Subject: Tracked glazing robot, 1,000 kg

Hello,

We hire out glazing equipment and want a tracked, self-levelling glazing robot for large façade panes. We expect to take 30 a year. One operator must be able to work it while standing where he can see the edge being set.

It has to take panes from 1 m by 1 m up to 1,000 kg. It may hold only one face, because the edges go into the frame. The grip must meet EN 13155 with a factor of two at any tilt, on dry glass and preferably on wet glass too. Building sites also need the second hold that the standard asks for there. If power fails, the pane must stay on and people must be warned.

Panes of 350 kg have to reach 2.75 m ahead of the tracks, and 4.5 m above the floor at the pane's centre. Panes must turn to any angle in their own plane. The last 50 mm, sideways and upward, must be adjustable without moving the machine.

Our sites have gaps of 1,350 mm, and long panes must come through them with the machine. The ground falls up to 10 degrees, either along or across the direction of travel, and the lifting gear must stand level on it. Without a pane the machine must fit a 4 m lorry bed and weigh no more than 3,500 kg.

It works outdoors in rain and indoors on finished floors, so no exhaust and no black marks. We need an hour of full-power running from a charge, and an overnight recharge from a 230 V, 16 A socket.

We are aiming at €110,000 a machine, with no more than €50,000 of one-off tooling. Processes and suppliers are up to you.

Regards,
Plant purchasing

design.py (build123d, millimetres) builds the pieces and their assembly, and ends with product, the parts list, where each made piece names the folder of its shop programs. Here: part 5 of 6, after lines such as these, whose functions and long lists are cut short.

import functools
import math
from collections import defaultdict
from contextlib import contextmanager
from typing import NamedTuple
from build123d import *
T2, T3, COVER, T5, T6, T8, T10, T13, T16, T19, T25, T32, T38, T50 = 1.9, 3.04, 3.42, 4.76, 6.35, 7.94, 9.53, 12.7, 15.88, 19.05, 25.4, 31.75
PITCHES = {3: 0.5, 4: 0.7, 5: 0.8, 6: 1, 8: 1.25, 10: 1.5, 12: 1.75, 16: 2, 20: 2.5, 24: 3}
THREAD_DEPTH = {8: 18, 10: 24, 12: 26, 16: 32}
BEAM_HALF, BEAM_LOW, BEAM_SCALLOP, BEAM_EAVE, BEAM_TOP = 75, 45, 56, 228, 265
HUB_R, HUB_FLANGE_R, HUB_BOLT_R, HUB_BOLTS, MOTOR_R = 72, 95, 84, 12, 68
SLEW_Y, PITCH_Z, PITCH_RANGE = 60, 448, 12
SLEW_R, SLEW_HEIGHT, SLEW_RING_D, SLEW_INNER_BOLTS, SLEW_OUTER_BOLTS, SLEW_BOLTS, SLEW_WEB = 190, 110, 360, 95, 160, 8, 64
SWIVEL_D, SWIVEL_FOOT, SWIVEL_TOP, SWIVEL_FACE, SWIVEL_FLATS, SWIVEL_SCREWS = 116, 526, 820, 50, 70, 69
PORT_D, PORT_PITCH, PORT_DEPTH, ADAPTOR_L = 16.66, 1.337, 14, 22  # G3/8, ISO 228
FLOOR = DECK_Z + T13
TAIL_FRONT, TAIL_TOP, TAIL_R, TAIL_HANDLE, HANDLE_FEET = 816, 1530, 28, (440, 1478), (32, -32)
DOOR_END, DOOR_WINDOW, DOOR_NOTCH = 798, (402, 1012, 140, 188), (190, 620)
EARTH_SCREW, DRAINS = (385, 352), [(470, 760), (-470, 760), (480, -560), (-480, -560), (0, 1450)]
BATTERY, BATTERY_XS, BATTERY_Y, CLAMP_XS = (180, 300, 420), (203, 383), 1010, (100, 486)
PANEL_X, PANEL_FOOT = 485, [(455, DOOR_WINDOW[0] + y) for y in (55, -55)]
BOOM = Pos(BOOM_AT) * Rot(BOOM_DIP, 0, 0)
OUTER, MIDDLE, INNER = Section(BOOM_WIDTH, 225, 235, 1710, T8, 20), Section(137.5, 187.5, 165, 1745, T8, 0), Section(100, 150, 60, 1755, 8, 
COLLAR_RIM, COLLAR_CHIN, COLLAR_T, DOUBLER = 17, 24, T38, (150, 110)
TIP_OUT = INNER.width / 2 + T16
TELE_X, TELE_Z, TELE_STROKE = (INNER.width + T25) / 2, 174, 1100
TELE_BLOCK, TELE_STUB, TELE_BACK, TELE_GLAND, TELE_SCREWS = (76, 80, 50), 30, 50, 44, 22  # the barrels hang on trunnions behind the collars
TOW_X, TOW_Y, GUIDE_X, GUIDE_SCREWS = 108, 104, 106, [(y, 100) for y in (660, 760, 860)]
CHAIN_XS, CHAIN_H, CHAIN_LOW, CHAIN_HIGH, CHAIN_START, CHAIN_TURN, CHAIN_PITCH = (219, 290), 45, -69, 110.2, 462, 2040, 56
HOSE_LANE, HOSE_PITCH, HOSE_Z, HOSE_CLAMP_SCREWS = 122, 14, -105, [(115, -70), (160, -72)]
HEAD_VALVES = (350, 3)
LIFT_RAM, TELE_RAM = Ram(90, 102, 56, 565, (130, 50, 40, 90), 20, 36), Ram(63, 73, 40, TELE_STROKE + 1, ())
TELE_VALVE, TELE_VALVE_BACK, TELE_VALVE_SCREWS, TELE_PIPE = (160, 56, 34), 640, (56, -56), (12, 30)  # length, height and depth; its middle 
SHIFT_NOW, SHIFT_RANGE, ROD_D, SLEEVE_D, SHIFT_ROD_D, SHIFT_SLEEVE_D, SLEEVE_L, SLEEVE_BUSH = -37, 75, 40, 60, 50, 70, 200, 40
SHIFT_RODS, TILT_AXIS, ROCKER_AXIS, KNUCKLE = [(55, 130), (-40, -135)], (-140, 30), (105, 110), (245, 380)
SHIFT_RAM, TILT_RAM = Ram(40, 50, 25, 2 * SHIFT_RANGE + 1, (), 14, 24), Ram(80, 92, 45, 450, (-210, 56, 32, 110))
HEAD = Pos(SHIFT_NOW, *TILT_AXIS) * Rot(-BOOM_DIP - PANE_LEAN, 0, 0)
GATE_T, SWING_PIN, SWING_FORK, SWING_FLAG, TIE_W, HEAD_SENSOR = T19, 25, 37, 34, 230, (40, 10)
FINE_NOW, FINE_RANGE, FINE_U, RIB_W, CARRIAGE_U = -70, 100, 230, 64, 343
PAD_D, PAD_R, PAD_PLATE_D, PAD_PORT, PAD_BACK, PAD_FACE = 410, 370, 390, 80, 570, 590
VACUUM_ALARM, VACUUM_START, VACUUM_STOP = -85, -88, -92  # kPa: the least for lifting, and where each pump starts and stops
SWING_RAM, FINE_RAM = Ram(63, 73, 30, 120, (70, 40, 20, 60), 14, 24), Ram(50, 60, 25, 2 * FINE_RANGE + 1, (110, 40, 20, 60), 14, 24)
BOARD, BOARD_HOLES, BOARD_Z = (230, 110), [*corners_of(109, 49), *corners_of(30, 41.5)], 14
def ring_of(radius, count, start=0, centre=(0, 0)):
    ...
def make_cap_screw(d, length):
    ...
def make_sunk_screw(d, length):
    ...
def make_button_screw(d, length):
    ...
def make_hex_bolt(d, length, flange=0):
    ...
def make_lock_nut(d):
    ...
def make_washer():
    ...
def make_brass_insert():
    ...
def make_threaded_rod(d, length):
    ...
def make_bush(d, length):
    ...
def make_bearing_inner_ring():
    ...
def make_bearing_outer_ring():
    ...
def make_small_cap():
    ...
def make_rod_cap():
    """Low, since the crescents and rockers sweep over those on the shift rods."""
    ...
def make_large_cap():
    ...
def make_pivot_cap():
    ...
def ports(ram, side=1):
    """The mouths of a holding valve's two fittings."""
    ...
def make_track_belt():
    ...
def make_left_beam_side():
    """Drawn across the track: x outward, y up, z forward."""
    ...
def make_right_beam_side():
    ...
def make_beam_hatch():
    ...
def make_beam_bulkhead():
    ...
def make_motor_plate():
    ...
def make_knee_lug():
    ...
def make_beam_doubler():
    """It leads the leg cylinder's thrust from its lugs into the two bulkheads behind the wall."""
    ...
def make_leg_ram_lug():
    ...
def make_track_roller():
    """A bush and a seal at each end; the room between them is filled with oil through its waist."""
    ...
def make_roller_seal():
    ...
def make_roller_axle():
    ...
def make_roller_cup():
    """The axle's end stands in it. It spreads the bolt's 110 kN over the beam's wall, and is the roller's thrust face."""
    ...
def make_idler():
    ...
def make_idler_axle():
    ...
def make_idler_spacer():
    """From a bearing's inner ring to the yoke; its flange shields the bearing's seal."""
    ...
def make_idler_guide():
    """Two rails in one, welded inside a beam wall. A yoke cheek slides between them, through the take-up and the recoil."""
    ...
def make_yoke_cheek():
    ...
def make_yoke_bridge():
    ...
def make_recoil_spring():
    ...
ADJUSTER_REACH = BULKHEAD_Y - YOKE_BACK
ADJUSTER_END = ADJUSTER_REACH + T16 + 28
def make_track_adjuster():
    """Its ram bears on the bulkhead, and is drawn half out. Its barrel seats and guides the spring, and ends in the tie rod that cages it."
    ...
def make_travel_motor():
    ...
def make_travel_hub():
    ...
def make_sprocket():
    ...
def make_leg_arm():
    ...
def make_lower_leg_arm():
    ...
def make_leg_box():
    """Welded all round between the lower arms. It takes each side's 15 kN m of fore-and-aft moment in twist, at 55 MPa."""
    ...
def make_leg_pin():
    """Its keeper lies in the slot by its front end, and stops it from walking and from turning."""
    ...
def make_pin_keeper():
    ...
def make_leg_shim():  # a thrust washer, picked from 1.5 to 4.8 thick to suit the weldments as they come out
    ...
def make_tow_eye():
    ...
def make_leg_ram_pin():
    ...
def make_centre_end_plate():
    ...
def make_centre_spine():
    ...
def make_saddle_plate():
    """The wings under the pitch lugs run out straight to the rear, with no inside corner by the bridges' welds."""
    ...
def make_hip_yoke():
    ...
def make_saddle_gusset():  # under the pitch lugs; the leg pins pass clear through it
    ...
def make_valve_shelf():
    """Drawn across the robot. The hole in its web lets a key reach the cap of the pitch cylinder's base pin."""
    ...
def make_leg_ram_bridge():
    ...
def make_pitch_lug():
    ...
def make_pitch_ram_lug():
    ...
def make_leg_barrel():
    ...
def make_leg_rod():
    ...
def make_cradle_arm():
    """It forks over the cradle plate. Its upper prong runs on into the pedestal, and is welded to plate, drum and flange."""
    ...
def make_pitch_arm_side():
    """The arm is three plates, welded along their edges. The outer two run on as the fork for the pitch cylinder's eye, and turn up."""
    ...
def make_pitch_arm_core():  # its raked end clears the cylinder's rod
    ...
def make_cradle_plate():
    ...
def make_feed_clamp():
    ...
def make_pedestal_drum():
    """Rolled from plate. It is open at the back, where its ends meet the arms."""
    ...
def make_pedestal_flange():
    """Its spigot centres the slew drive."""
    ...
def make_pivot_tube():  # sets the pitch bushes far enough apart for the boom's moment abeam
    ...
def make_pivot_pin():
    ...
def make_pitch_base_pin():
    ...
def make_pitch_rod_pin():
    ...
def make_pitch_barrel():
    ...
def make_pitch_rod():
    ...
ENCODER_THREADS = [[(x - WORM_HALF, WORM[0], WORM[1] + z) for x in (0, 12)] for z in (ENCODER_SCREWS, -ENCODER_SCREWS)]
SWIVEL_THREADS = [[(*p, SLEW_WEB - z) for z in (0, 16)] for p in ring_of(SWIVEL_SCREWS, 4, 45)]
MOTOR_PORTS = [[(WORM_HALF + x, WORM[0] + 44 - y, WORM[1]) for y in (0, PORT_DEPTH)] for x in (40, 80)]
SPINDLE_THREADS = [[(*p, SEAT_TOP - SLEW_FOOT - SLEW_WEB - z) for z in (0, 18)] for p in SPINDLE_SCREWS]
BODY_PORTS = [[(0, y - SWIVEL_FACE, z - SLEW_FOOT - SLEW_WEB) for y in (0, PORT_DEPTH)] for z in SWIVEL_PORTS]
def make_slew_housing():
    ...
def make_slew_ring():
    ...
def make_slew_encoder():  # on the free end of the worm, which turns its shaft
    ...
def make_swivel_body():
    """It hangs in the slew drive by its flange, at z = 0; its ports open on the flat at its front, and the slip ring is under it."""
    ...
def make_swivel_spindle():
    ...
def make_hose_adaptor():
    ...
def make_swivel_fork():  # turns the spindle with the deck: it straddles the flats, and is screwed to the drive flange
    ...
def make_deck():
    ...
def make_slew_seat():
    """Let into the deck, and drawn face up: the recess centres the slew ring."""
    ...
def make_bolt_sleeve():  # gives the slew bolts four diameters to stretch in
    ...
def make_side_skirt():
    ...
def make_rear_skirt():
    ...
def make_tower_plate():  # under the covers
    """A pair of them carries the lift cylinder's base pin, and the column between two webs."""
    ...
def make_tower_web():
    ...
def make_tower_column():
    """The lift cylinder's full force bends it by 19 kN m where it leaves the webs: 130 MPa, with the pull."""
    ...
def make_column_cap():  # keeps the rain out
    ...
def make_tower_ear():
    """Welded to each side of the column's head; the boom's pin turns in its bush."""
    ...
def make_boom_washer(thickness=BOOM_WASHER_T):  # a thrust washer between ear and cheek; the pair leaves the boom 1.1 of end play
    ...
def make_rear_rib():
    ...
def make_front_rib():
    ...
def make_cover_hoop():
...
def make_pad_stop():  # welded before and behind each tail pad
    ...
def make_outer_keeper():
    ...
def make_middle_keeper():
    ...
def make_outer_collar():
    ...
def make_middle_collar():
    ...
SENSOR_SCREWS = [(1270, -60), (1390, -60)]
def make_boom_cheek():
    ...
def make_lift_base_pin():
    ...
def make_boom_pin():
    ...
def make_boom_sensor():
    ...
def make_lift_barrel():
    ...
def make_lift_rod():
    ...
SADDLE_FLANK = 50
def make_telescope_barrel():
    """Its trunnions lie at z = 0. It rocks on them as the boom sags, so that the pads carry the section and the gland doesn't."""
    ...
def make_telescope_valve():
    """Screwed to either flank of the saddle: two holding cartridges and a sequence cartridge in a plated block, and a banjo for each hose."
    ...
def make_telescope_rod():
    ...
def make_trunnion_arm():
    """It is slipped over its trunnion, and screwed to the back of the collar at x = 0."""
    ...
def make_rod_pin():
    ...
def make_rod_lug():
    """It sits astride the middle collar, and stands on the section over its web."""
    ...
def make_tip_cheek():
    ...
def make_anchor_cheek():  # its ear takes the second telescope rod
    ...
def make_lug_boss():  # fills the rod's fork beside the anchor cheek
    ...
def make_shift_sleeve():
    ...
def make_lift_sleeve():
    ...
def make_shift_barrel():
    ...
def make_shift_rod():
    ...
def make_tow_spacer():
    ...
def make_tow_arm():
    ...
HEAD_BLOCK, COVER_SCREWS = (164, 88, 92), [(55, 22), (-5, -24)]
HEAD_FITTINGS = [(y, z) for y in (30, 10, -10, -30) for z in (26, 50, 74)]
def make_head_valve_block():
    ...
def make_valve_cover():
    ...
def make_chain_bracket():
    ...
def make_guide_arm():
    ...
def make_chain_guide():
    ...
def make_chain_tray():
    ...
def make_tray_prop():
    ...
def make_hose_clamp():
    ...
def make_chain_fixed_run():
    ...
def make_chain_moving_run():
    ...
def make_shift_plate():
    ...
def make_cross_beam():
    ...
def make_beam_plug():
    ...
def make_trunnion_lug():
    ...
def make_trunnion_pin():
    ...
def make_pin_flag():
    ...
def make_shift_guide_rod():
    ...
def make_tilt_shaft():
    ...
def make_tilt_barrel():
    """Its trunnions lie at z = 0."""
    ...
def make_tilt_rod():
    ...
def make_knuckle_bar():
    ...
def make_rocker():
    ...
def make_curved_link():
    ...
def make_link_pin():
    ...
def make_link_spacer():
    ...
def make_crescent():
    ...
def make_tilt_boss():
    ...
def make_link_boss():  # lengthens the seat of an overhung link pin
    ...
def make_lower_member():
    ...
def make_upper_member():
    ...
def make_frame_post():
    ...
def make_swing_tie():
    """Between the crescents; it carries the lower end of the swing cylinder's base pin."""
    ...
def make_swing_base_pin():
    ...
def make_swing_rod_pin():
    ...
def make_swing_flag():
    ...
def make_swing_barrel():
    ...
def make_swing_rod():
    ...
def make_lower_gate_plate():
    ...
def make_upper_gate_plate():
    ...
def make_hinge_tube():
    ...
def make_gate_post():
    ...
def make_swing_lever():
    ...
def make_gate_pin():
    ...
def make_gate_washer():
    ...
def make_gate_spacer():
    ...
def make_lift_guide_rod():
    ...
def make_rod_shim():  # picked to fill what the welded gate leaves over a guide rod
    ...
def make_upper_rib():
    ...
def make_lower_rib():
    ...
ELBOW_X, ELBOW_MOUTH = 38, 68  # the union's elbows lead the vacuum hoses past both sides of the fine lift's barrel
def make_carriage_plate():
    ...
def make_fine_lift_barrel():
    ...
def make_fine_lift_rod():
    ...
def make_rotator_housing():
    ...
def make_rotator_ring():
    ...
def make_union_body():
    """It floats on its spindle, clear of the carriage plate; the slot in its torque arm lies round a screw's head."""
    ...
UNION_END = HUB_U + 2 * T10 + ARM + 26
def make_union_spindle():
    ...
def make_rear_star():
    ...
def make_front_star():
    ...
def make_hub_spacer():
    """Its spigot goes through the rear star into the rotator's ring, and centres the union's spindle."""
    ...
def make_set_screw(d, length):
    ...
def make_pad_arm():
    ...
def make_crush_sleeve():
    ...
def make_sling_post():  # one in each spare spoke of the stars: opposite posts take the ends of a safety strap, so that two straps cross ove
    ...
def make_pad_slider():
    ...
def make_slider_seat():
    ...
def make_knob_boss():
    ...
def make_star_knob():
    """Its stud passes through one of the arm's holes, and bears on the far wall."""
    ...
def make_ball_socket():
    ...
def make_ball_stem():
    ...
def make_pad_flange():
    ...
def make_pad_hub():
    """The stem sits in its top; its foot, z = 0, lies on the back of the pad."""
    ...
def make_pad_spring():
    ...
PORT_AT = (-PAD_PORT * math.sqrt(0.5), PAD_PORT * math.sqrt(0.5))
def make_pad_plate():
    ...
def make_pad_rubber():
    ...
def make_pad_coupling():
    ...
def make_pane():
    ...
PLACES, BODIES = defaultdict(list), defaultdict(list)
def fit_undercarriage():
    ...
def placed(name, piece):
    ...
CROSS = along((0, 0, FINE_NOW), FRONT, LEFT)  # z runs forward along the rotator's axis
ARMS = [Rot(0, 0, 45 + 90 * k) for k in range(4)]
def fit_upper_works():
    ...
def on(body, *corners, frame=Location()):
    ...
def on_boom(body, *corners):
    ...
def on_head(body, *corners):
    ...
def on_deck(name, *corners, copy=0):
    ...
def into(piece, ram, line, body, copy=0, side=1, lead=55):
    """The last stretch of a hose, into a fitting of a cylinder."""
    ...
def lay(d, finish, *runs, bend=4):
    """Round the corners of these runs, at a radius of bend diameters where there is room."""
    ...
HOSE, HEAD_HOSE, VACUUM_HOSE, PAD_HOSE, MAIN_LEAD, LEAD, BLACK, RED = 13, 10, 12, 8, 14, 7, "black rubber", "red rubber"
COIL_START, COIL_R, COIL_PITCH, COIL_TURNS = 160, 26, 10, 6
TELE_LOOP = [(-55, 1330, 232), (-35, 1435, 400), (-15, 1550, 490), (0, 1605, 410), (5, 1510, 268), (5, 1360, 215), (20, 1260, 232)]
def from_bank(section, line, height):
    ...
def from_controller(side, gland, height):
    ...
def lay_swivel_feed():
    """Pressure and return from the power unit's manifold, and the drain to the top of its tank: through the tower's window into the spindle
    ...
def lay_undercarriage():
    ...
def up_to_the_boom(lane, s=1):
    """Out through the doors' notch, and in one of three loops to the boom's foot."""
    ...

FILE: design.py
def through_the_chain(lane, x, offset):
    low, high, turn = CHAIN_LOW + CHAIN_H / 2 - offset, CHAIN_HIGH - CHAIN_H / 2 + offset, CHAIN_TURN + (CHAIN_HIGH - CHAIN_LOW - CHAIN_H) / 2 + offset
    bow = [(x, CHAIN_TURN + (turn - CHAIN_TURN) * u, (low + high) / 2 + (high - low) / 2 * w) for u, w in ((0.41, -1), (1, -0.41), (1, 0.41), (0.41, 1))]
    return [*up_to_the_boom(lane), *on_boom("outer boom", (HOSE_LANE + HOSE_PITCH * lane, 365, HOSE_Z), (x, 365, low - 15), (x, CHAIN_START - 10, low), *bow), *on_boom("inner boom", (x, CHAIN_START + 100, high), (x, 300, high))]


def head_fitting(k, lead=55):
    z, x = HEAD_FITTINGS[k]
    return on_boom("inner boom", *[(TOW_X + T10 + x, HEAD_VALVES[0] - HEAD_BLOCK[0] / 2 - 8 - y, HEAD_VALVES[1] + z) for y in (0, lead)])


def under_the_tip(lane):
    """The loop that hangs under the boom's tip takes up shift and tilt. It ends beside the gate's hinge."""
    x, end = 13 * lane - 130, 13 * lane - 190
    return [*on_boom("inner boom", (130 + 8 * lane, 200, -140), (x + 70, 110, -235)), *on_head("inner boom", (x + 30, 210, -425)), *on_head("head", (x, 40, -425), (end, -170, -250))]


def over_the_gate(lane, u, top, x, back, w):
    """The loop that stands behind the gate takes up swing and fine lift."""
    return [*under_the_tip(lane), *on_head("gate", (13 * lane - 190, -u, top), (x, -back, top)), *on_head("carriage", (x, -back, w))]


def lay_boom():
    first, second = (section.mouth + COLLAR_T + TELE_BACK + TELE_VALVE_BACK for section in (OUTER, MIDDLE))
    flank, banjo_z = TELE_X + SADDLE_FLANK + TELE_VALVE[2], TELE_Z + TELE_VALVE[1] / 2 + 11
    for line in (0, 1):
        x = 22 * (1 - 2 * line)
        lay(HOSE, BLACK, on_deck("Power unit", (-75, -165 - 30 * line, 160), (-458 - 16 * line, -165 - 30 * line, 160)), on("body", (-110 - 16 * line, 305, 945)), on_deck("Valve bank", (x, -DECK_BANK - 75 - 16 * line, 70), (x, -DECK_BANK, 70)))
        lay(HOSE, BLACK, from_bank(0, line, 290 + 16 * line), on("body", (12 - 24 * line, 628, FLOOR + 290 + 16 * line)), into("Lift barrel", LIFT_RAM, line, "lift ram barrel", lead=90))
        lay(HOSE, BLACK, from_bank(1, line, 400), up_to_the_boom(2 * line, -1)[:-1], on_boom("outer boom", (-122, 1560, 60 + 16 * line)),
            on_boom("first telescope ram barrel", *[(-flank - x, first - 28 + 56 * line, TELE_Z) for x in (100, 18)]), bend=8)
        lay(HOSE, BLACK, on_deck("Valve bank", (x, DECK_BANK, 70), (x, DECK_BANK + 90, 70), (x, DECK_BANK + 90, 380 + 16 * line)), through_the_chain(line, 235 + 39 * line, 0), on_boom("inner boom", (235 + 39 * line, 180, 85)), head_fitting(8 + 3 * line, 85)[::-1], bend=8)
    # The wrapped pair of hoses from the first telescope cylinder to the second
    x = flank - TELE_VALVE[2] / 2
    lay(28, BLACK, on_boom("first telescope ram barrel", (-x, first + 66, banjo_z), (-x, first + 150, banjo_z + 10), (-TELE_X, 1200, 232)), on_boom("outer boom", *TELE_LOOP),
        on_boom("second telescope ram barrel", (TELE_X, 1130, 234), (x, second + 135, banjo_z + 12), (x, second + 66, banjo_z)), bend=8)


def lay_head():
    for line in (0, 1):
        s = 1 - 2 * line
        elbow, turn = ports(TILT_RAM)[line] - (0, 7, 0), 78 + 14 * line
        # The tilt hoses turn back under the shift plate, which slides over them
        lay(HEAD_HOSE, BLACK, head_fitting(line), on_boom("inner boom", (144 + 24 * line, 205, 103), (136 + 12 * line, 640 - 14 * line, 190 + 12 * line)),
            on("tilt ram barrel", (136 + 12 * line - SHIFT_NOW, elbow.Y, elbow.Z + turn), elbow + (0, 0, turn), elbow + (0, 0, 8), frame=PLACES["Tilt barrel"][0]))
        lay(HEAD_HOSE, BLACK, head_fitting(9 + line, 65), on_boom("inner boom", (125, 190, -100 - 12 * line), (TIP_OUT + 7, 12 - 24 * line, -108 - 12 * line), (TIP_OUT + 7, 12 - 24 * line, -50)))
        lay(HEAD_HOSE, BLACK, head_fitting(3 + line), under_the_tip(line), on_head("head", (13 * line - 190, -110, -60), (-10, -110, 150 + 20 * line)), into("Swing barrel", SWING_RAM, line, "swing ram barrel", side=-1), bend=7)
        lay(HEAD_HOSE, BLACK, head_fitting(6 + line), under_the_tip(6 + line), on_head("gate", (150 + 13 * line, -110, -170 - 13 * line), (150 + 13 * line, -70, 130)), into("Fine lift barrel", FINE_RAM, line, "gate", side=-1, lead=100), bend=7)
        w = FINE_NOW + 120 + 22 * line
        lay(HEAD_HOSE, BLACK, head_fitting(2 + 3 * line), over_the_gate(4 + line, 165, 215 - 13 * line, 112, 115 + 13 * line, w), on_head("carriage", (112, -CARRIAGE_U - T16 - 2, w)), bend=7)
    x, foot = TOW_X + T10 + 84, TIE_W + T16
    lay(LEAD, BLACK, on_boom("inner boom", *[(x, HEAD_VALVES[0] - HEAD_BLOCK[0] / 2 - y, -25) for y in (0, 60)]), under_the_tip(8),
        on_head("head", (-50, -75, -100), *[(HEAD_SENSOR[0], -HEAD_SENSOR[1] - u, foot + 20) for u in (80, 22)]), bend=7)


def lay_vacuum():
    for circuit in (0, 1):
        s, lane = 1 - 2 * circuit, 2 + circuit
        lay(VACUUM_HOSE, BLACK, on_deck("Vacuum pump", (0, 80, 90), (0, 130, 90), copy=circuit), on_deck("Vacuum tank", (0, -250, 185), (0, -60, 185), copy=circuit))
        lay(6, BLACK, on_deck("Vacuum tank", (10, 60, 180), (10, 330, 180), copy=circuit), on("body", *[(-PANEL_X + x, DOOR_WINDOW[0], PANEL_SEATS[circuit]) for x in (75, 32)]))
        tank_side, pad_side = ([(*port, z) for z in (FILTER_TOP, top + 16 * circuit)] for port, top in zip(FILTER_PORTS, (350, 290)))
        lay(VACUUM_HOSE, BLACK, on_deck("Vacuum tank", (0, 30, 205), (0, 30, 350 + 16 * circuit), copy=circuit), on_deck("Vacuum filter", *tank_side[::-1], copy=circuit))
        lay(VACUUM_HOSE, BLACK, on_deck("Vacuum filter", *pad_side, copy=circuit), on("body", (-150, 480, 1200 + 16 * circuit)), through_the_chain(lane, 248 + 13 * circuit, 8),
            on_boom("inner boom", (248 + 13 * circuit, 200, 20)), over_the_gate(3 - circuit, 195, 110 + 20 * circuit, s * 60, 150, FINE_NOW), on_head("carriage", *[(s * ELBOW_X, ELBOW_MOUTH + lead - CARRIAGE_U, FINE_NOW) for lead in (20, 0)]), bend=8)
    # Opposite pads share a circuit. Their hoses are coiled, and reach every setting of the sliders
    u, square = PAD_BACK - 18, ((1, 0), (1, -1), (0, -1), (0, 0))
    coil = [(COIL_START + COIL_PITCH * k / 4, PORT_AT[1] + 2 * COIL_R * i, u + 2 * COIL_R * j) for k, (i, j) in enumerate(square * COIL_TURNS)]
    for k, turn in enumerate(ARMS, 1):
        lay(PAD_HOSE, "#2a56c6 plastic", on("pad cross", (20, 0, UNION_END - 9), (60, 0, UNION_END - 9), (COIL_START - 20, 0, u), *coil, frame=BOOM * HEAD * CROSS * turn), on(f"pad {k}", (40, 0, 18), frame=PLACES["Pad coupling"][k - 1]))


def lay_electrics():
    top = FLOOR + BATTERY_POSTS[2]
    post = lambda x, end: on("body", *[(x, BATTERY_Y + end * BATTERY_POSTS[1], top + z) for z in (0, 90)])
    inner, outer = BATTERY_XS
    for a, b, end in ((-outer, -inner, 1), (-inner, inner, -1), (inner, outer, 1)):
        lay(MAIN_LEAD, RED, post(a, end), post(b, end)[::-1])
    isolator = lambda y: on("body", *[(PANEL_X - x, DOOR_WINDOW[0] + y, PANEL_SEATS[0]) for x in (50, 155)])
    lay(MAIN_LEAD, RED, post(outer, -1), on_deck("Main fuse", (0, 100, 530), (0, 31, 150), (0, 31, 50)))
    lay(MAIN_LEAD, RED, on_deck("Main fuse", (0, -31, 50), (0, -31, 230)), isolator(12)[::-1])
    lay(MAIN_LEAD, RED, isolator(-12), on_deck("Main contactor", (-70, -110, 200), (0, -15, 190), (0, -15, 86)))
    lay(MAIN_LEAD, RED, on_deck("Main contactor", (0, 15, 86), (0, 15, 340)), on_deck("Power unit", (-175, 330, 340), (-175, -260, 300), (-18, -355, 310), (-18, -355, 222)))
    lay(MAIN_LEAD, BLACK, on_deck("Power unit", (18, -400, 222), (18, -400, 320), (-195, -280, 320), (-195, 640, 320), (-400, 760, 540)), post(-outer, -1)[::-1])
    lay(10, BLACK, on("body", *[(PANEL_X - x, DOOR_WINDOW[0], PANEL_SEATS[1]) for x in (45, 90)], (155, 260, 940), (155, -330, 940), (-120, -480, 930)), on_deck("Charger", (95, 130, 50), (95, 60, 50)))
    stud = lambda k, height: on_deck("Branch fuses", (*BRANCH_STUDS[k], 44), (*BRANCH_STUDS[k], height))
    for finish, x, end in ((RED, 40, stud(0, 455)), (BLACK, 20, post(-outer, -1))):
        lay(8, finish, on_deck("Charger", (x + 30, 60, 50), (x + 30, 110, 50)), on("body", (x - 180, -540, 1000), (x - 190, -100, 1240), (x - 190, 690 if finish == RED else 820, 1240)), end[::-1])
    lay(8, RED, stud(1, 110), on_deck("Main fuse", (-60, 31, 110), (-45, 31, 44), (-BOOT_D / 2, 31, 44)))
    lay(8, RED, stud(2, 200), on_deck("Main contactor", (-90, 20, 200), (-45, -15, 78), (-BOOT_D / 2, -15, 78)))
    lay(8, BLACK, stud(4, 500), on("body", (-300, 800, top + 58)), post(-outer, -1)[::-1])
    lay(4, "green rubber", on("body", *[(PANEL_X - x, DOOR_WINDOW[0], PANEL_SEATS[1] - 14) for x in (45, 100)], (EARTH_SCREW[0], DOOR_WINDOW[0], FLOOR + 3.2), (EARTH_SCREW[0], EARTH_SCREW[1] + 26, FLOOR + 3.2)))
    tail = lambda x, z, depth: on("body", (x, 700, 1330), (x, 1300, z), (x, TAIL_END + COVER - depth, z))
    forward = lambda x, z: on("body", (x, 260, FLOOR + z), (x, -200, FLOOR + z))
    lay(8, BLACK, from_controller(1, 0, 150), on_deck("Control box", (15, 0, 150)), stud(3, 150)[::-1])
    lay(LEAD, BLACK, from_controller(1, 1, 190), forward(160, 190), on_deck("Radio receiver", (0, 110, 35), (0, 60, 35)))
    lay(LEAD, BLACK, from_controller(1, 2, 205), forward(145, 205), on_deck("Inclinometer", (0, 0, 130), (0, 0, 30)))
    lay(LEAD, BLACK, from_controller(1, 3, 160), on_deck("Main contactor", (-50, -50, 130), (-50, -50, 50), (-20, -20, 40)))
    lay(8, BLACK, from_controller(1, 4, 260), through_the_chain(4, 255, -8), on_boom("inner boom", (255, 190, 50), (202, 190, HEAD_VALVES[1]), (202, HEAD_VALVES[0] - HEAD_BLOCK[0] / 2, HEAD_VALVES[1])), bend=10)
    lay(LEAD, BLACK, from_controller(1, 5, 280), tail(*STOP_BUTTON, 45))
    lay(LEAD, BLACK, from_controller(1, 6, 220), forward(130, 220), on_deck("Radio receiver", (-25, 130, 35), (-25, 60, 35)))
    lay(LEAD, BLACK, from_controller(1, 7, 280), tail(*SOUNDER, 40))
    lay(LEAD, BLACK, from_controller(1, 8, 235), forward(118, 235), on_deck("Radio receiver", (25, 150, 35), (25, 60, 35)))
    over = lambda k: [*from_controller(-1, k, 250), *on("body", (100, 560 + 9 * k, 1050), (-140, 560 + 9 * k, 1050))]
    for circuit in (0, 1):
        lay(LEAD, BLACK, over(circuit), on("body", (-190, 300, 1130)), on_deck("Vacuum pump", (0, 150, 240), (0, -30, 150), (0, -30, 77), copy=circuit))
        lay(LEAD, BLACK, over(2 + circuit), on("body", (-205, 300, 1115)), on_deck("Vacuum tank", (0, -30, 290), (0, -30, 205), copy=circuit))
    lay(LEAD, BLACK, over(4), on_deck("Valve bank", (100, 0, 100), (50, 0, 100)))
    lay(LEAD, BLACK, over(5)[:-1], on("body", (0, 605, 1050)), on("lift ram barrel", (0, 150, 145), (0, LIFT_RAM.outside / 2 + LIFT_RAM.valve[2], 145), frame=PLACES["Lift barrel"][0]))
    lay(8, BLACK, over(7), on("body", (-108, 520, 912), *[(x, -25, z) for x, z in ((-108, 912), (0, 890), (0, SWIVEL_TOP - 8))], (0, SLEW_Y - 52, SWIVEL_TOP - 8)))
    switch = lambda copy, *corners: on_deck("Vacuum filter", *[(FILTER_SWITCH[0], y, FILTER_TOP + z) for y, z in corners], copy=copy)
    lay(LEAD, BLACK, over(8), on("body", (-200, 710, 1060)), switch(1, (0, 85), (0, 35)))
    lay(LEAD, BLACK, switch(1, (-11, 20)), switch(0, (11, 20)))
    sensor_y, sensor_z = sum(y for y, _ in SENSOR_SCREWS) / 2, SENSOR_SCREWS[0][1]
    lay(LEAD, BLACK, over(6), up_to_the_boom(1, -1), on_boom("outer boom", (-136, sensor_y + 110, sensor_z), (-136, sensor_y + 48, sensor_z)), bend=12)
    lay(1.5, "steel", on_boom("outer boom", (-130, sensor_y - 46, sensor_z - 14)), on_boom("inner boom", (2 - SLEEVE_L / 2, SHIFT_RODS[1][0] + SHIFT_SLEEVE_D / 2, SHIFT_RODS[1][1])))


def lay_all():
    for part in (lay_swivel_feed, lay_undercarriage, lay_boom, lay_head, lay_vacuum, lay_electrics):
        part()


def thread(d, start, end, male=False, pitch=None):
    return {"male": male, "d": d, "pitch": pitch or PITCHES[d], "from": list(start), "to": list(end)}


def made(folder, material, finish):
    return {"folder": folder, "material": material, "finish": finish}


NAVY, LIME = "#17406f paint", "#86b52c paint"

if __name__ == "__main__":
    fit_undercarriage()
    fit_upper_works()
    lay_all()
    assembly = Compound(children=[
        *placed("Centre spine", make_centre_spine()),  # Centre spine
        *placed("Saddle plate", make_saddle_plate()),  # Saddle plate
        *placed("Saddle gusset", make_saddle_gusset()),  # Saddle gusset
        *placed("Hip yoke", make_hip_yoke()),  # Hip yoke
        *placed("Centre end plate", make_centre_end_plate()),  # Centre end plate
        *placed("Pitch lug", make_pitch_lug()),  # Pitch lug
        *placed("Pitch ram lug", make_pitch_ram_lug()),  # Pitch ram lug
        *placed("Leg ram bridge", make_leg_ram_bridge()),  # Leg ram bridge
        *placed("Valve shelf", make_valve_shelf()),  # Valve shelf
        *placed("Tow eye", make_tow_eye()),  # Tow eye
        *placed("Leg box", make_leg_box()),  # Leg box
        *placed("Lower leg arm", make_lower_leg_arm()),  # Lower leg arm
        *placed("Leg arm", make_leg_arm()),  # Leg arm
        *placed("Leg shim", make_leg_shim()),  # Leg shim
        *placed("Leg sensor", make_inclinometer()),  # Leg sensor
        *placed("Leg pin", make_leg_pin()),  # Leg pin
        *placed("Pin keeper", make_pin_keeper()),  # Pin keeper
        *placed("Small cap", make_small_cap()),  # Small cap
        *placed("Leg barrel", make_leg_barrel()),  # Leg barrel
        *placed("Leg rod", make_leg_rod()),  # Leg rod
        *placed("Leg ram pin", make_leg_ram_pin()),  # Leg ram pin
        *placed("Left beam side", make_left_beam_side()),  # Left beam side
        *placed("Beam bulkhead", make_beam_bulkhead()),  # Beam bulkhead
        *placed("Idler guide", make_idler_guide()),  # Idler guide
        *placed("Right beam side", make_right_beam_side()),  # Right beam side
        *placed("Motor plate", make_motor_plate()),  # Motor plate
        *placed("Knee lug", make_knee_lug()),  # Knee lug
        *placed("Beam doubler", make_beam_doubler()),  # Beam doubler
        *placed("Leg ram lug", make_leg_ram_lug()),  # Leg ram lug
        *placed("Track adjuster", make_track_adjuster()),  # Track adjuster
        *placed("Recoil spring", make_recoil_spring()),  # Recoil spring
        *placed("Yoke bridge", make_yoke_bridge()),  # Yoke bridge
        *placed("Yoke cheek", make_yoke_cheek()),  # Yoke cheek
        *placed("Idler", make_idler()),  # Idler
        *placed("Idler axle", make_idler_axle()),  # Idler axle
        *placed("Idler spacer", make_idler_spacer()),  # Idler spacer
        *placed("Bearing inner ring", make_bearing_inner_ring()),  # Bearing inner ring
        *placed("Bearing outer ring", make_bearing_outer_ring()),  # Bearing outer ring
        *placed("Beam hatch", make_beam_hatch()),  # Beam hatch
        *placed("Track roller", make_track_roller()),  # Track roller
        *placed("Roller seal", make_roller_seal()),  # Roller seal
        *placed("Oil plug", make_set_screw(6, 6)),  # Oil plug
        *placed("Roller axle", make_roller_axle()),  # Roller axle
        *placed("Roller cup", make_roller_cup()),  # Roller cup
        *placed("Travel motor", make_travel_motor()),  # Travel motor
        *placed("Travel hub", make_travel_hub()),  # Travel hub
        *placed("Sprocket", make_sprocket()),  # Sprocket
        *placed("Track belt", make_track_belt()),  # Track belt
        *placed("Cradle plate", make_cradle_plate()),  # Cradle plate
        *placed("Pedestal drum", make_pedestal_drum()),  # Pedestal drum
        *placed("Pedestal flange", make_pedestal_flange()),  # Pedestal flange
        *placed("Cradle arm", make_cradle_arm()),  # Cradle arm
        *placed("Pitch arm core", make_pitch_arm_core()),  # Pitch arm core
        *placed("Pitch arm side", make_pitch_arm_side()),  # Pitch arm side
        *placed("Pivot tube", make_pivot_tube()),  # Pivot tube
        *placed("Pivot pin", make_pivot_pin()),  # Pivot pin
        *placed("Pivot cap", make_pivot_cap()),  # Pivot cap
        *placed("Large cap", make_large_cap()),  # Large cap
        *placed("Pitch barrel", make_pitch_barrel()),  # Pitch barrel
        *placed("Pitch rod", make_pitch_rod()),  # Pitch rod
        *placed("Pitch base pin", make_pitch_base_pin()),  # Pitch base pin
        *placed("Pitch rod pin", make_pitch_rod_pin()),  # Pitch rod pin
        *placed("Slew housing", make_slew_housing()),  # Slew housing
        *placed("Slew ring", make_slew_ring()),  # Slew ring
        *placed("Slew encoder", make_slew_encoder()),  # Slew encoder
        *placed("Swivel body", make_swivel_body()),  # Swivel body
        *placed("Swivel spindle", make_swivel_spindle()),  # Swivel spindle
        *placed("Hose adaptor", make_hose_adaptor()),  # Hose adaptor
        *placed("Feed clamp", make_feed_clamp()),  # Feed clamp
        *placed("Chassis valves", make_chassis_valves()),  # Chassis valves
        *placed("Deck", make_deck()),  # Deck
        *placed("Slew seat", make_slew_seat()),  # Slew seat
        *placed("Side skirt", make_side_skirt()),  # Side skirt
        *placed("Rear skirt", make_rear_skirt()),  # Rear skirt
        *placed("Tower plate", make_tower_plate()),  # Tower plate
        *placed("Tower web", make_tower_web()),  # Tower web
        *placed("Tower column", make_tower_column()),  # Tower column
        *placed("Column cap", make_column_cap()),  # Column cap
        *placed("Tower ear", make_tower_ear()),  # Tower ear
        *placed("Front rib", make_front_rib()),  # Front rib
        *placed("Rear rib", make_rear_rib()),  # Rear rib
        *placed("Battery frame", make_battery_frame()),  # Battery frame
        *placed("Cover hoop", make_cover_hoop()),  # Cover hoop
        *placed("Corner socket", make_corner_socket()),  # Corner socket
        *placed("Nose bracket", make_nose_bracket()),  # Nose bracket
        *placed("Lashing lug", make_lashing_lug()),  # Lashing lug
        *placed("Reflector", make_reflector()),  # Reflector
        *placed("Hoop bridge", make_hoop_bridge()),  # Hoop bridge
        *placed("Window grommet", make_window_grommet()),  # Window grommet
        *placed("Bolt sleeve", make_bolt_sleeve()),  # Bolt sleeve
        *placed("Swivel fork", make_swivel_fork()),  # Swivel fork
        *placed("Lift barrel", make_lift_barrel()),  # Lift barrel
        *placed("Lift rod", make_lift_rod()),  # Lift rod
        *placed("Lift base pin", make_lift_base_pin()),  # Lift base pin
        *placed("Ballast plate", make_ballast_plate()),  # Ballast plate
        *placed("Washer", make_washer()),  # Washer
        *placed("Battery", make_battery()),  # Battery
        *placed("Battery clamp", make_battery_clamp()),  # Battery clamp
        *placed("Switch panel", make_switch_panel()),  # Switch panel
        *placed("Isolator", make_isolator()),  # Isolator
        *placed("Instrument nut", make_instrument_nut()),  # Instrument nut
        *placed("Charging inlet", make_charging_inlet()),  # Charging inlet
        *placed("Vacuum gauge", make_vacuum_gauge()),  # Vacuum gauge
        *placed("Power unit", make_power_unit()),  # Power unit
        *placed("Valve bank", make_valve_bank()),  # Valve bank
        *placed("Vacuum tank", make_vacuum_tank()),  # Vacuum tank
        *placed("Vacuum filter", make_vacuum_filter()),  # Vacuum filter
        *placed("Vacuum pump", make_vacuum_pump()),  # Vacuum pump
        *placed("Control box", make_control_box()),  # Control box
        *placed("Charger", make_charger()),  # Charger
        *placed("Main contactor", make_main_contactor()),  # Main contactor
        *placed("Main fuse", make_main_fuse()),  # Main fuse
        *placed("Branch fuses", make_branch_fuses()),  # Branch fuses
        *placed("Radio receiver", make_radio_receiver()),  # Radio receiver
        *placed("Inclinometer", make_inclinometer()),  # Inclinometer

        *placed("Earth lug", make_earth_lug()),  # Earth lug
        *placed("Controller board", make_controller_board()),  # Controller board
        *placed("Control box lid", make_control_box_lid()),  # Control box lid
        *placed("Hood", make_hood()),  # Hood
        *placed("Left door", make_left_door()),  # Left door
        *placed("Edge trim", make_edge_trim()),  # Edge trim
        *placed("Cover strap", make_cover_strap()),  # Cover strap
        *placed("Right door", make_right_door()),  # Right door
        *placed("Tail shell", make_tail_shell()),  # Tail shell
        *placed("Tail back", make_tail_back()),  # Tail back
        *placed("Tail front", make_tail_front()),  # Tail front
        *placed("Cover handle", make_cover_handle()),  # Cover handle
        *placed("Vent grille", make_vent_grille()),  # Vent grille
        *placed("Recessed grip", make_recessed_grip()),  # Recessed grip
        *placed("Stop button", make_stop_button()),  # Stop button
        *placed("Button nut", make_button_nut()),  # Button nut
        *placed("Alarm sounder", make_alarm_sounder()),  # Alarm sounder
        *placed("Outer channel", make_outer_channel()),  # Outer channel
        *placed("Outer top channel", make_outer_top_channel()),  # Outer top channel
        *placed("Outer collar", make_outer_collar()),  # Outer collar
        *placed("Mouth doubler", make_mouth_doubler()),  # Mouth doubler
        *placed("Boom cheek", make_boom_cheek()),  # Boom cheek
        *placed("Tray prop", make_tray_prop()),  # Tray prop
        *placed("Chain tray", make_chain_tray()),  # Chain tray
        *placed("Hose clamp", make_hose_clamp()),  # Hose clamp
        *placed("Boom sensor", make_boom_sensor()),  # Boom sensor
        *placed("Middle bottom", make_middle_bottom()),  # Middle bottom
        *placed("Middle top", make_middle_top()),  # Middle top
        *placed("Middle web", make_middle_web()),  # Middle web
        *placed("Middle collar", make_middle_collar()),  # Middle collar
        *placed("Rod lug", make_rod_lug()),  # Rod lug
        *placed("Guide arm", make_guide_arm()),  # Guide arm
        *placed("Tail pad", make_tail_pad()),  # Tail pad
        *placed("Pad stop", make_pad_stop()),  # Pad stop
        *placed("Pad shim", make_pad_shim()),  # Pad shim
        *placed("Chain guide", make_chain_guide()),  # Chain guide
        *placed("Inner tube", make_inner_tube()),  # Inner tube
        *placed("Anchor cheek", make_anchor_cheek()),  # Anchor cheek
        *placed("Lug boss", make_lug_boss()),  # Lug boss
        *placed("Tip cheek", make_tip_cheek()),  # Tip cheek
        *placed("Shift sleeve", make_shift_sleeve()),  # Shift sleeve
        *placed("Tow spacer", make_tow_spacer()),  # Tow spacer
        *placed("Tow arm", make_tow_arm()),  # Tow arm
        *placed("Shift barrel", make_shift_barrel()),  # Shift barrel
        *placed("Shift rod", make_shift_rod()),  # Shift rod
        *placed("Head valve block", make_head_valve_block()),  # Head valve block
        *placed("Chain bracket", make_chain_bracket()),  # Chain bracket
        *placed("Valve cover", make_valve_cover()),  # Valve cover
        *placed("Mouth pad", make_mouth_pad()),  # Mouth pad
        *placed("Brass insert", make_brass_insert()),  # Brass insert
        *placed("Middle keeper", make_middle_keeper()),  # Middle keeper
        *placed("Outer keeper", make_outer_keeper()),  # Outer keeper
        *placed("Telescope barrel", make_telescope_barrel()),  # Telescope barrel
        *placed("Telescope rod", make_telescope_rod()),  # Telescope rod
        *placed("Telescope valve", make_telescope_valve()),  # Telescope valve
        *placed("Trunnion arm", make_trunnion_arm()),  # Trunnion arm
        *placed("Rod pin", make_rod_pin()),  # Rod pin
        *placed("Rod flag", make_swing_flag()),  # Rod flag
        *placed("Chain fixed run", make_chain_fixed_run()),  # Chain fixed run
        *placed("Chain moving run", make_chain_moving_run()),  # Chain moving run
        *placed("Boom pin", make_boom_pin()),  # Boom pin
        *placed("Boom washer", make_boom_washer()),  # Boom washer
        *placed("Cross beam", make_cross_beam()),  # Cross beam
        *placed("Trunnion lug", make_trunnion_lug()),  # Trunnion lug
        *placed("Shift plate", make_shift_plate()),  # Shift plate
        *placed("Link boss", make_link_boss()),  # Link boss
        *placed("Beam plug", make_beam_plug()),  # Beam plug
        *placed("Shift guide rod", make_shift_guide_rod()),  # Shift guide rod
        *placed("Rod cap", make_rod_cap()),  # Rod cap
        *placed("Lower member", make_lower_member()),  # Lower member
        *placed("Frame post", make_frame_post()),  # Frame post
        *placed("Upper member", make_upper_member()),  # Upper member
        *placed("Crescent", make_crescent()),  # Crescent
        *placed("Tilt boss", make_tilt_boss()),  # Tilt boss
        *placed("Swing tie", make_swing_tie()),  # Swing tie
        *placed("Head sensor", make_inclinometer()),  # Head sensor
        *placed("Lower gate plate", make_lower_gate_plate()),  # Lower gate plate
        *placed("Hinge tube", make_hinge_tube()),  # Hinge tube
        *placed("Gate post", make_gate_post()),  # Gate post
        *placed("Swing lever", make_swing_lever()),  # Swing lever
        *placed("Upper gate plate", make_upper_gate_plate()),  # Upper gate plate
        *placed("Carriage plate", make_carriage_plate()),  # Carriage plate
        *placed("Upper rib", make_upper_rib()),  # Upper rib
        *placed("Lower rib", make_lower_rib()),  # Lower rib
        *placed("Lift sleeve", make_lift_sleeve()),  # Lift sleeve
        *placed("Rotator housing", make_rotator_housing()),  # Rotator housing
        *placed("Rotator ring", make_rotator_ring()),  # Rotator ring
        *placed("Rear star", make_rear_star()),  # Rear star
        *placed("Hub spacer", make_hub_spacer()),  # Hub spacer
        *placed("Pad arm", make_pad_arm()),  # Pad arm
        *placed("Crush sleeve", make_crush_sleeve()),  # Crush sleeve
        *placed("Sling post", make_sling_post()),  # Sling post
        *placed("Front star", make_front_star()),  # Front star
        *placed("Union body", make_union_body()),  # Union body
        *placed("Union spindle", make_union_spindle()),  # Union spindle
        *placed("Lift guide rod", make_lift_guide_rod()),  # Lift guide rod
        *placed("Rod shim", make_rod_shim()),  # Rod shim
        *placed("Fine lift barrel", make_fine_lift_barrel()),  # Fine lift barrel
        *placed("Fine lift rod", make_fine_lift_rod()),  # Fine lift rod
        *placed("Gate washer", make_gate_washer()),  # Gate washer
        *placed("Gate spacer", make_gate_spacer()),  # Gate spacer
        *placed("Gate pin", make_gate_pin()),  # Gate pin
        *placed("Swing barrel", make_swing_barrel()),  # Swing barrel
        *placed("Swing rod", make_swing_rod()),  # Swing rod
        *placed("Swing rod pin", make_swing_rod_pin()),  # Swing rod pin
        *placed("Swing flag", make_swing_flag()),  # Swing flag
        *placed("Swing base pin", make_swing_base_pin()),  # Swing base pin
        *placed("Tilt shaft", make_tilt_shaft()),  # Tilt shaft
        *placed("Knuckle bar", make_knuckle_bar()),  # Knuckle bar
        *placed("Tilt barrel", make_tilt_barrel()),  # Tilt barrel
        *placed("Tilt rod", make_tilt_rod()),  # Tilt rod
        *placed("Rocker", make_rocker()),  # Rocker
        *placed("Link spacer", make_link_spacer()),  # Link spacer
        *placed("Link pin", make_link_pin()),  # Link pin
        *placed("Trunnion pin", make_trunnion_pin()),  # Trunnion pin
        *placed("Pin flag", make_pin_flag()),  # Pin flag
        *placed("Curved link", make_curved_link()),  # Curved link
        *placed("Pad slider", make_pad_slider()),  # Pad slider
        *placed("Slider seat", make_slider_seat()),  # Slider seat
        *placed("Knob boss", make_knob_boss()),  # Knob boss
        *placed("Star knob", make_star_knob()),  # Star knob
        *placed("Ball stem", make_ball_stem()),  # Ball stem
        *placed("Ball socket", make_ball_socket()),  # Ball socket
        *placed("Pad spring", make_pad_spring()),  # Pad spring
        *placed("Pad flange", make_pad_flange()),  # Pad flange
        *placed("Pad hub", make_pad_hub()),  # Pad hub
        *placed("Pad plate", make_pad_plate()),  # Pad plate
        *placed("Pad rubber", make_pad_rubber()),  # Pad rubber
        *placed("Pad coupling", make_pad_coupling()),  # Pad coupling
        *placed("Pane", make_pane()),  # Pane
        *placed("Bush 30x15", make_bush(30, 15)),  # Bush 30x15
        *placed("Bush 30x25", make_bush(30, 25)),  # Bush 30x25
        *placed("Bush 35x15", make_bush(35, 15)),  # Bush 35x15
        *placed("Bush 35x50", make_bush(35, 50)),  # Bush 35x50
        *placed("Bush 40x15", make_bush(40, 15)),  # Bush 40x15
        *placed("Bush 40x40", make_bush(40, 40)),  # Bush 40x40
        *placed("Bush 50x30", make_bush(50, 30)),  # Bush 50x30
        *placed("Bush 50x40", make_bush(50, 40)),  # Bush 50x40
        *placed("Bush 60x50", make_bush(60, 50)),  # Bush 60x50
        *placed("Button screw M6x10", make_button_screw(6, 10)),  # Button screw M6x10
        *placed("Button screw M6x12", make_button_screw(6, 12)),  # Button screw M6x12
        *placed("Button screw M6x14", make_button_screw(6, 14)),  # Button screw M6x14
        *placed("Button screw M8x12", make_button_screw(8, 12)),  # Button screw M8x12
        *placed("Cap screw M10x30", make_cap_screw(10, 30)),  # Cap screw M10x30
        *placed("Cap screw M10x40", make_cap_screw(10, 40)),  # Cap screw M10x40
        *placed("Cap screw M10x60", make_cap_screw(10, 60)),  # Cap screw M10x60
        *placed("Cap screw M12x35", make_cap_screw(12, 35)),  # Cap screw M12x35
        *placed("Cap screw M16x90", make_cap_screw(16, 90)),  # Cap screw M16x90
        *placed("Cap screw M3x8", make_cap_screw(3, 8)),  # Cap screw M3x8
        *placed("Cap screw M4x12", make_cap_screw(4, 12)),  # Cap screw M4x12
        *placed("Cap screw M6x100", make_cap_screw(6, 100)),  # Cap screw M6x100
        *placed("Cap screw M6x16", make_cap_screw(6, 16)),  # Cap screw M6x16
        *placed("Cap screw M6x20", make_cap_screw(6, 20)),  # Cap screw M6x20
        *placed("Cap screw M8x14", make_cap_screw(8, 14)),  # Cap screw M8x14
        *placed("Cap screw M8x16", make_cap_screw(8, 16)),  # Cap screw M8x16
        *placed("Cap screw M8x20", make_cap_screw(8, 20)),  # Cap screw M8x20
        *placed("Cap screw M8x45", make_cap_screw(8, 45)),  # Cap screw M8x45
        *placed("Flange bolt M16x35", make_hex_bolt(16, 35, flange=35)),  # Flange bolt M16x35
        *placed("Hex bolt M10x100", make_hex_bolt(10, 100)),  # Hex bolt M10x100
        *placed("Hex bolt M10x25", make_hex_bolt(10, 25)),  # Hex bolt M10x25
        *placed("Hex bolt M10x80", make_hex_bolt(10, 80)),  # Hex bolt M10x80
        *placed("Hex bolt M12x220", make_hex_bolt(12, 220)),  # Hex bolt M12x220
        *placed("Hex bolt M12x25", make_hex_bolt(12, 25)),  # Hex bolt M12x25
        *placed("Hex bolt M12x35", make_hex_bolt(12, 35)),  # Hex bolt M12x35
        *placed("Hex bolt M16x35", make_hex_bolt(16, 35)),  # Hex bolt M16x35
        *placed("Hex bolt M16x100", make_hex_bolt(16, 100)),  # Hex bolt M16x100
        *placed("Hex bolt M6x10", make_hex_bolt(6, 10)),  # Hex bolt M6x10
        *placed("Hex bolt M6x16", make_hex_bolt(6, 16)),  # Hex bolt M6x16
        *placed("Hex bolt M6x20", make_hex_bolt(6, 20)),  # Hex bolt M6x20
        *placed("Hex bolt M8x25", make_hex_bolt(8, 25)),  # Hex bolt M8x25
        *placed("Lock nut M10", make_lock_nut(10)),  # Lock nut M10
        *placed("Lock nut M20", make_lock_nut(20)),  # Lock nut M20
        *placed("Lock nut M6", make_lock_nut(6)),  # Lock nut M6
        *placed("Set screw M6x16", make_set_screw(6, 16)),  # Set screw M6x16
        *placed("Set screw M8x25", make_set_screw(8, 25)),  # Set screw M8x25
        *placed("Sunk screw M10x25", make_sunk_screw(10, 25)),  # Sunk screw M10x25
        *placed("Sunk screw M12x35", make_sunk_screw(12, 35)),  # Sunk screw M12x35
        *placed("Sunk screw M6x14", make_sunk_screw(6, 14)),  # Sunk screw M6x14
        *placed("Threaded rod M10x470", make_threaded_rod(10, 470)),  # Threaded rod M10x470
    ])
    product = {
        "name": "Tracked glazing robot, 1000 kg",
        "yearly": 30,
        "pieces": {
            "Centre spine": made("centre_spine", "structural steel S355", "black paint"),
            "Saddle plate": made("saddle_plate", "structural steel S355", "black paint"),
            "Saddle gusset": made("saddle_gusset", "structural steel S355", "black paint"),
            "Hip yoke": made("hip_yoke", "structural steel S355", "black paint"),
            "Centre end plate": made("centre_end_plate", "structural steel S355", "black paint"),
            "Pitch lug": made("pitch_lug", "structural steel S355", "black paint"),
            "Pitch ram lug": made("pitch_ram_lug", "structural steel S355", "black paint"),
            "Leg ram bridge": made("leg_ram_bridge", "structural steel S355", "black paint"),
            "Valve shelf": made("valve_shelf", "structural steel S355", "black paint"),
            "Tow eye": {"bought": "bolt-on lashing eye, 2 t", "finish": "zinc steel", "material": "steel", "grams": 260},
            "Leg box": made("leg_box", "structural steel S355", "black paint"),
            "Lower leg arm": made("lower_leg_arm", "structural steel S355", "black paint"),
            "Leg arm": made("leg_arm", "structural steel S355", "black paint"),
            "Leg shim": made("leg_shim", "phosphor bronze", "bronze"),
            "Leg sensor": {"bought": "single-axis inclinometer 24 V, CAN, IP69", "finish": "black plastic", "material": "PA6", "grams": 200},
            "Leg pin": made("leg_pin", "alloy steel 42CrMo4", "zinc steel"),
            "Pin keeper": made("pin_keeper", "structural steel S355", "black paint"),
            "Small cap": made("small_cap", "steel C45", "zinc steel"),
            "Leg barrel": {"bought": "hydraulic cylinder 70/40 x 160, 250 bar, with holding valves", "finish": "black paint", "material": "steel", "grams": 7500},
            "Leg rod": {"bought": "hydraulic cylinder 70/40 x 160, 250 bar, with holding valves", "finish": "chrome", "material": "steel", "grams": 5000},
            "Leg ram pin": made("leg_ram_pin", "alloy steel 42CrMo4", "zinc steel"),
            "Left beam side": made("left_beam_side", "structural steel S355", "black paint"),
            "Beam bulkhead": made("beam_bulkhead", "structural steel S355", "black paint"),
            "Idler guide": made("idler_guide", "structural steel S355", "black paint"),
            "Right beam side": made("right_beam_side", "structural steel S355", "black paint"),
            "Motor plate": made("motor_plate", "structural steel S355", "black paint"),
            "Knee lug": made("knee_lug", "structural steel S355", "black paint"),
            "Beam doubler": made("beam_doubler", "structural steel S355", "black paint"),
            "Leg ram lug": made("leg_ram_lug", "structural steel S355", "black paint"),
            "Track adjuster": {"bought": "grease track adjuster, 40 mm ram, 60 stroke, with spring seat and M20 tie rod", "finish": "black paint", "material": "steel", "grams": 9000, "threads": [thread(16, (0, 0, 0), (0, 0, THREAD_DEPTH[16])), thread(20, (0, 0, ADJUSTER_END), (0, 0, ADJUSTER_REACH + T16 - 4), male=True)]},
            "Recoil spring": made("recoil_spring", "alloy steel 42CrMo4", "black paint"),
            "Yoke bridge": made("yoke_bridge", "structural steel S355", "black paint"),
            "Yoke cheek": made("yoke_cheek", "structural steel S355", "black paint"),
            "Idler": made("idler", "steel C45", "black paint"),
            "Idler axle": made("idler_axle", "steel C45", "zinc steel"),
            "Idler spacer": made("idler_spacer", "mild steel S235", "zinc steel"),
            "Bearing inner ring": {"bought": "sealed ball bearing 6308-2RS, 40x90x23, static rating 24 kN", "finish": "steel", "material": "steel", "grams": 210},
            "Bearing outer ring": {"bought": "sealed ball bearing 6308-2RS, 40x90x23, static rating 24 kN", "finish": "steel", "material": "steel", "grams": 430},
            "Beam hatch": made("beam_hatch", "mild steel S235", "black paint"),
            "Track roller": made("track_roller", "alloy steel 42CrMo4", "black paint"),
            "Roller seal": {"bought": "DIN 3760 AS shaft seal 30x42x7, NBR, with dust lip", "finish": "black rubber", "material": "rubber", "grams": 9},
            "Oil plug": {"bought": "ISO4026 M6x6"},
            "Roller axle": made("roller_axle", "alloy steel 42CrMo4", "chrome"),
            "Roller cup": made("roller_cup", "alloy steel 42CrMo4", "zinc steel"),
            "Travel motor": {"bought": "hydraulic travel motor with planetary gearbox 37:1 and spring brake, with case drain, 2000 N m", "finish": "black paint", "material": "cast iron", "grams": 17000, "threads": [thread(10, (*p, -BEAM_HALF), (*p, -57)) for p in ring_of(HUB_BOLT_R, HUB_BOLTS)]},
            "Travel hub": {"bought": "hydraulic travel motor with planetary gearbox 37:1 and spring brake, with case drain, 2000 N m", "finish": "black paint", "material": "cast iron", "grams": 11000, "threads": [thread(10, (*p, -T16 / 2), (*p, -26)) for p in ring_of(HUB_BOLT_R, HUB_BOLTS)]},
            "Sprocket": made("sprocket", "wear steel 450 HB", "black paint"),
            "Track belt": {"bought": "non-marking rubber track belt 230x72x64", "finish": "#c9c7bd rubber", "material": "rubber", "grams": 78000},
            "Cradle plate": made("cradle_plate", "structural steel S355", "black paint"),
            "Pedestal drum": made("pedestal_drum", "structural steel S355", "black paint"),
            "Pedestal flange": made("pedestal_flange", "structural steel S355", "black paint"),
            "Cradle arm": made("cradle_arm", "structural steel S355", "black paint"),
            "Pitch arm core": made("pitch_arm_core", "structural steel S355", "black paint"),
            "Pitch arm side": made("pitch_arm_side", "structural steel S355", "black paint"),
            "Pivot tube": made("pivot_tube", "structural steel S355", "black paint"),
            "Pivot pin": made("pivot_pin", "alloy steel 42CrMo4", "zinc steel"),
            "Pivot cap": made("pivot_cap", "steel C45", "zinc steel"),
            "Large cap": made("large_cap", "steel C45", "zinc steel"),
            "Pitch barrel": {"bought": "hydraulic cylinder 90/40 x 160, 250 bar, with holding valves", "finish": "black paint", "material": "steel", "grams": 10500},
            "Pitch rod": {"bought": "hydraulic cylinder 90/40 x 160, 250 bar, with holding valves", "finish": "chrome", "material": "steel", "grams": 6000},
            "Pitch base pin": made("pitch_base_pin", "alloy steel 42CrMo4", "zinc steel"),
            "Pitch rod pin": made("pitch_rod_pin", "alloy steel 42CrMo4", "zinc steel"),
            "Slew housing": {"bought": "12 inch heavy-duty slewing drive, worm gearbox 79:1 with orbital motor, 9500 N m", "finish": "black paint", "material": "cast iron", "grams": 44000, "threads": [*(thread(4, *ends) for ends in ENCODER_THREADS), *(thread(8, *ends) for ends in SWIVEL_THREADS), *(thread(PORT_D, *ends, pitch=PORT_PITCH) for ends in MOTOR_PORTS)]},
            "Slew ring": {"bought": "12 inch heavy-duty slewing drive, worm gearbox 79:1 with orbital motor, 9500 N m", "finish": "black paint", "material": "steel", "grams": 22000, "threads": [thread(16, (*p, SLEW_HEIGHT), (*p, SLEW_HEIGHT - 35)) for p in ring_of(SLEW_OUTER_BOLTS, SLEW_BOLTS)]},
            "Slew encoder": {"bought": "multi-turn absolute encoder 24 V, CAN, IP67", "finish": "aluminium", "material": "aluminium", "grams": 220},
            "Swivel body": {"bought": "hydraulic swivel, 3 passages G3/8, 250 bar, with a 5-way slip ring, 10 A", "finish": "black paint", "material": "steel", "grams": 12500, "threads": [thread(PORT_D, *ends, pitch=PORT_PITCH) for ends in BODY_PORTS]},
            "Swivel spindle": {"bought": "hydraulic swivel, 3 passages G3/8, 250 bar, with a 5-way slip ring, 10 A", "finish": "black paint", "material": "steel", "grams": 7500, "threads": [thread(8, *ends) for ends in SPINDLE_THREADS]},
            "Hose adaptor": {"bought": "straight hydraulic adaptor G3/8 with bonded seal, 22 across flats", "finish": "zinc steel", "material": "steel", "grams": 50, "threads": [thread(PORT_D, (0, 0, 0), (0, 0, 2 - PORT_DEPTH), male=True, pitch=PORT_PITCH)]},
            "Feed clamp": {"bought": "stacked hose clamp, polypropylene, for three 13 mm hoses and a cable", "finish": "dark grey plastic", "material": "PP", "grams": 210},
            "Chassis valves": {"bought": "proportional valve bank, 6 sections, with a drain gallery, 24 V, CAN, IP67", "finish": "black paint", "material": "cast iron", "grams": 23000},
            "Deck": made("deck", "structural steel S355", NAVY),
            "Slew seat": made("slew_seat", "structural steel S355", NAVY),
            "Side skirt": made("side_skirt", "structural steel S355", NAVY),
            "Rear skirt": made("rear_skirt", "structural steel S355", NAVY),
            "Tower plate": made("tower_plate", "structural steel S355", NAVY),
            "Tower web": made("tower_web", "structural steel S355", NAVY),
            "Tower column": made("tower_column", "structural steel S355", NAVY),
            "Column cap": made("column_cap", "structural steel S355", NAVY),
            "Tower ear": made("tower_ear", "structural steel S355", NAVY),
            "Front rib": made("front_rib", "structural steel S355", NAVY),
            "Rear rib": made("rear_rib", "structural steel S355", NAVY),
            "Battery frame": made("battery_frame", "mild steel S235", NAVY),
            "Cover hoop": made("cover_hoop", "mild steel S235", NAVY),
            "Corner socket": made("corner_socket", "structural steel S355", NAVY),
            "Nose bracket": made("nose_bracket", "structural steel S355", NAVY),
            "Lashing lug": made("lashing_lug", "structural steel S355", NAVY),
            "Reflector": {"bought": "amber reflector 46 mm with M4 stud", "finish": "#d9b31a plastic", "material": "acrylic", "grams": 25, "threads": [thread(4, (0, 0, 0), (0, 0, -6), male=True)]},
            "Hoop bridge": made("hoop_bridge", "structural steel S355", NAVY),
            "Window grommet": {"bought": "self-adhesive NBR grommet strip for 19 mm plate", "finish": "black rubber", "material": "rubber", "grams": 45},
            "Bolt sleeve": made("bolt_sleeve", "alloy steel 42CrMo4", "zinc steel"),
            "Swivel fork": made("swivel_fork", "structural steel S355", "zinc steel"),
            "Lift barrel": {"bought": "hydraulic cylinder 90/56 x 565, 250 bar, with counterbalance valve and two pressure sensors", "finish": NAVY, "material": "steel", "grams": 21000},
            "Lift rod": {"bought": "hydraulic cylinder 90/56 x 565, 250 bar, with counterbalance valve and two pressure sensors", "finish": "chrome", "material": "steel", "grams": 19000},
            "Lift base pin": made("lift_base_pin", "alloy steel 42CrMo4", "zinc steel"),
            "Ballast plate": made("ballast_plate", "mild steel S235", "black paint"),
            "Washer": {"bought": "ISO7089 M12"},
            "Battery": {"bought": "AGM battery 6 V 400 Ah, size L16", "finish": "dark grey plastic", "material": "lead", "grams": 56000},
            "Battery clamp": made("battery_clamp", "mild steel S235", "zinc steel"),
            "Switch panel": made("switch_panel", "mild steel S235", "black paint"),
            "Isolator": {"bought": "battery isolator switch 24 V 250 A, with a splash-proof cover over its terminals", "finish": "dark grey plastic", "material": "PA6", "grams": 320, "threads": [thread(52, (0, 0, -2), (0, 0, -24), male=True, pitch=1.5)]},
            "Instrument nut": {"bought": "ring nut M52x1.5", "finish": "black plastic", "material": "PA6", "grams": 15, "threads": [thread(52, (0, 0, 0), (0, 0, 10), pitch=1.5)]},
            "Charging inlet": {"bought": "charging inlet 230 V 16 A with cap, and a splash-proof cover with glands over its terminals", "finish": "black plastic", "material": "PA6", "grams": 110, "threads": [thread(52, (0, 0, -2), (0, 0, -24), male=True, pitch=1.5)]},
            "Vacuum gauge": {"bought": f"vacuum gauge 0 to -100 kPa, 52 mm, red to {VACUUM_ALARM} kPa", "finish": "black plastic", "material": "PA6", "grams": 130, "threads": [thread(52, (0, 0, -2), (0, 0, -24), male=True, pitch=1.5)]},
            "Power unit": {"bought": "hydraulic power pack 24 V 4.5 kW, two-stage pump, 20 L/min to 100 bar and 9 L/min at 250 bar, 30 L tank, with a splash-proof cover over the motor's terminals", "finish": "black paint", "material": "steel", "grams": 68000},
            "Valve bank": {"bought": "proportional valve bank, 2 sections, 24 V, CAN, with a port relief valve at 120 bar on the telescope's run-out line", "finish": "steel", "material": "cast iron", "grams": 9000},
            "Vacuum tank": {"bought": "vacuum reserve tank 6 L for full vacuum, with non-return valve, release valve 24 V and vacuum sensor 0 to -100 kPa, 1 to 5 V", "finish": "grey paint", "material": "steel", "grams": 4200},
            "Vacuum filter": {"bought": "vacuum filter 40 micron on a stand, with water bowl, drain cock and a vacuum switch that closes at -20 kPa", "finish": "light grey plastic", "material": "PC", "grams": 650},
            "Vacuum pump": {"bought": f"two-stage diaphragm vacuum pump 24 V 70 W, 22 L/min, to 20 mbar absolute, for duty from {VACUUM_START} to {VACUUM_STOP} kPa", "finish": "aluminium", "material": "aluminium", "grams": 2600},
            "Control box": {"bought": "die-cast enclosure IP67 290 x 150 x 74 with cable glands", "finish": "grey paint", "material": "aluminium", "grams": 1430, "threads": [*(thread(4, (*p, BOX_SIZE[2]), (*p, BOX_SIZE[2] - 12)) for p in LID_SCREWS), *(thread(3, (x, y, BOARD_Z), (x, y, BOARD_Z - 9)) for y, x in BOARD_HOLES)]},
            "Charger": {"bought": "battery charger IP65, 230 V to 24 V 40 A, with mains fuse and thermal cut-out", "finish": "aluminium", "material": "aluminium", "grams": 3800},
            "Main contactor": {"bought": "contactor 24 V 250 A, with rubber boots over its studs", "finish": "black plastic", "material": "PA6", "grams": 650},
            "Main fuse": {"bought": "fuse 250 A in a covered holder, with rubber boots over its studs", "finish": "black plastic", "material": "PA6", "grams": 160},
            "Branch fuses": {"bought": "covered fuse block, 50 A and 25 A, with a return stud and rubber boots over all studs", "finish": "black plastic", "material": "PA6", "grams": 140},
            "Radio receiver": {"bought": "radio control set: hand transmitter, and receiver 24 V, CAN, with two safety stop contacts and a two-hand release contact", "finish": "dark grey plastic", "material": "PA6", "grams": 900},
            "Inclinometer": {"bought": "two-axis inclinometer 24 V, CAN", "finish": "black plastic", "material": "PA6", "grams": 200},
            "Earth lug": {"bought": "crimp cable lug M8", "finish": "zinc steel", "material": "copper", "grams": 6},
            "Controller board": made("controller_board", "FR4", "green plastic"),
            "Control box lid": {"bought": "lid of the enclosure, with gasket", "finish": "grey paint", "material": "aluminium", "grams": 350},
            "Hood": made("hood", "ABS", LIME),
            "Left door": made("left_door", "aluminium 5052-H32", LIME),
            "Edge trim": {"bought": "self-adhesive NBR edge trim for 3 to 4 mm sheet", "finish": "black rubber", "material": "rubber", "grams": 35},
            "Cover strap": made("cover_strap", "steel DC01", NAVY),
            "Right door": made("right_door", "aluminium 5052-H32", LIME),
            "Tail shell": made("tail_shell", "aluminium 5052-H32", LIME),
            "Tail back": made("tail_back", "aluminium 5052-H32", LIME),
            "Tail front": made("tail_front", "aluminium 5052-H32", LIME),
            "Cover handle": {"bought": "bow handle, 64 between its M6 holes", "finish": "dark grey plastic", "material": "aluminium", "grams": 55, "threads": [thread(6, (x, 0, 0), (x, 0, 12)) for x in HANDLE_FEET]},
            "Vent grille": made("vent_grille", "stainless steel 304", "stainless steel"),
            "Recessed grip": {"bought": "snap-in recessed grip 150 x 92", "finish": "black plastic", "material": "PA6", "grams": 70},
            "Stop button": {"bought": "emergency stop button 22 mm, 2 NC contacts", "finish": "red plastic", "material": "PA6", "grams": 70, "threads": [thread(22, (0, 0, -2), (0, 0, -18), male=True, pitch=1.5)]},
            "Button nut": {"bought": "ring nut M22x1.5", "finish": "black plastic", "material": "PA6", "grams": 4, "threads": [thread(22, (0, 0, 0), (0, 0, 8), pitch=1.5)]},
            "Alarm sounder": {"bought": "vacuum alarm sounder with lamp, 7 to 30 V, 22 mm", "finish": "black plastic", "material": "PA6", "grams": 35, "threads": [thread(22, (0, 0, -2), (0, 0, -18), male=True, pitch=1.5)]},
            "Outer channel": made("outer_channel", "structural steel S355", NAVY),
            "Outer top channel": made("outer_top_channel", "structural steel S355", NAVY),
            "Outer collar": made("outer_collar", "structural steel S355", NAVY),
            "Mouth doubler": made("mouth_doubler", "structural steel S355", NAVY),
            "Boom cheek": made("boom_cheek", "structural steel S355", NAVY),
            "Tray prop": made("tray_prop", "structural steel S355", NAVY),
            "Chain tray": made("chain_tray", "mild steel S235", NAVY),
            "Hose clamp": {"bought": "polypropylene clamp for five hoses", "finish": "black plastic", "material": "PP", "grams": 55},
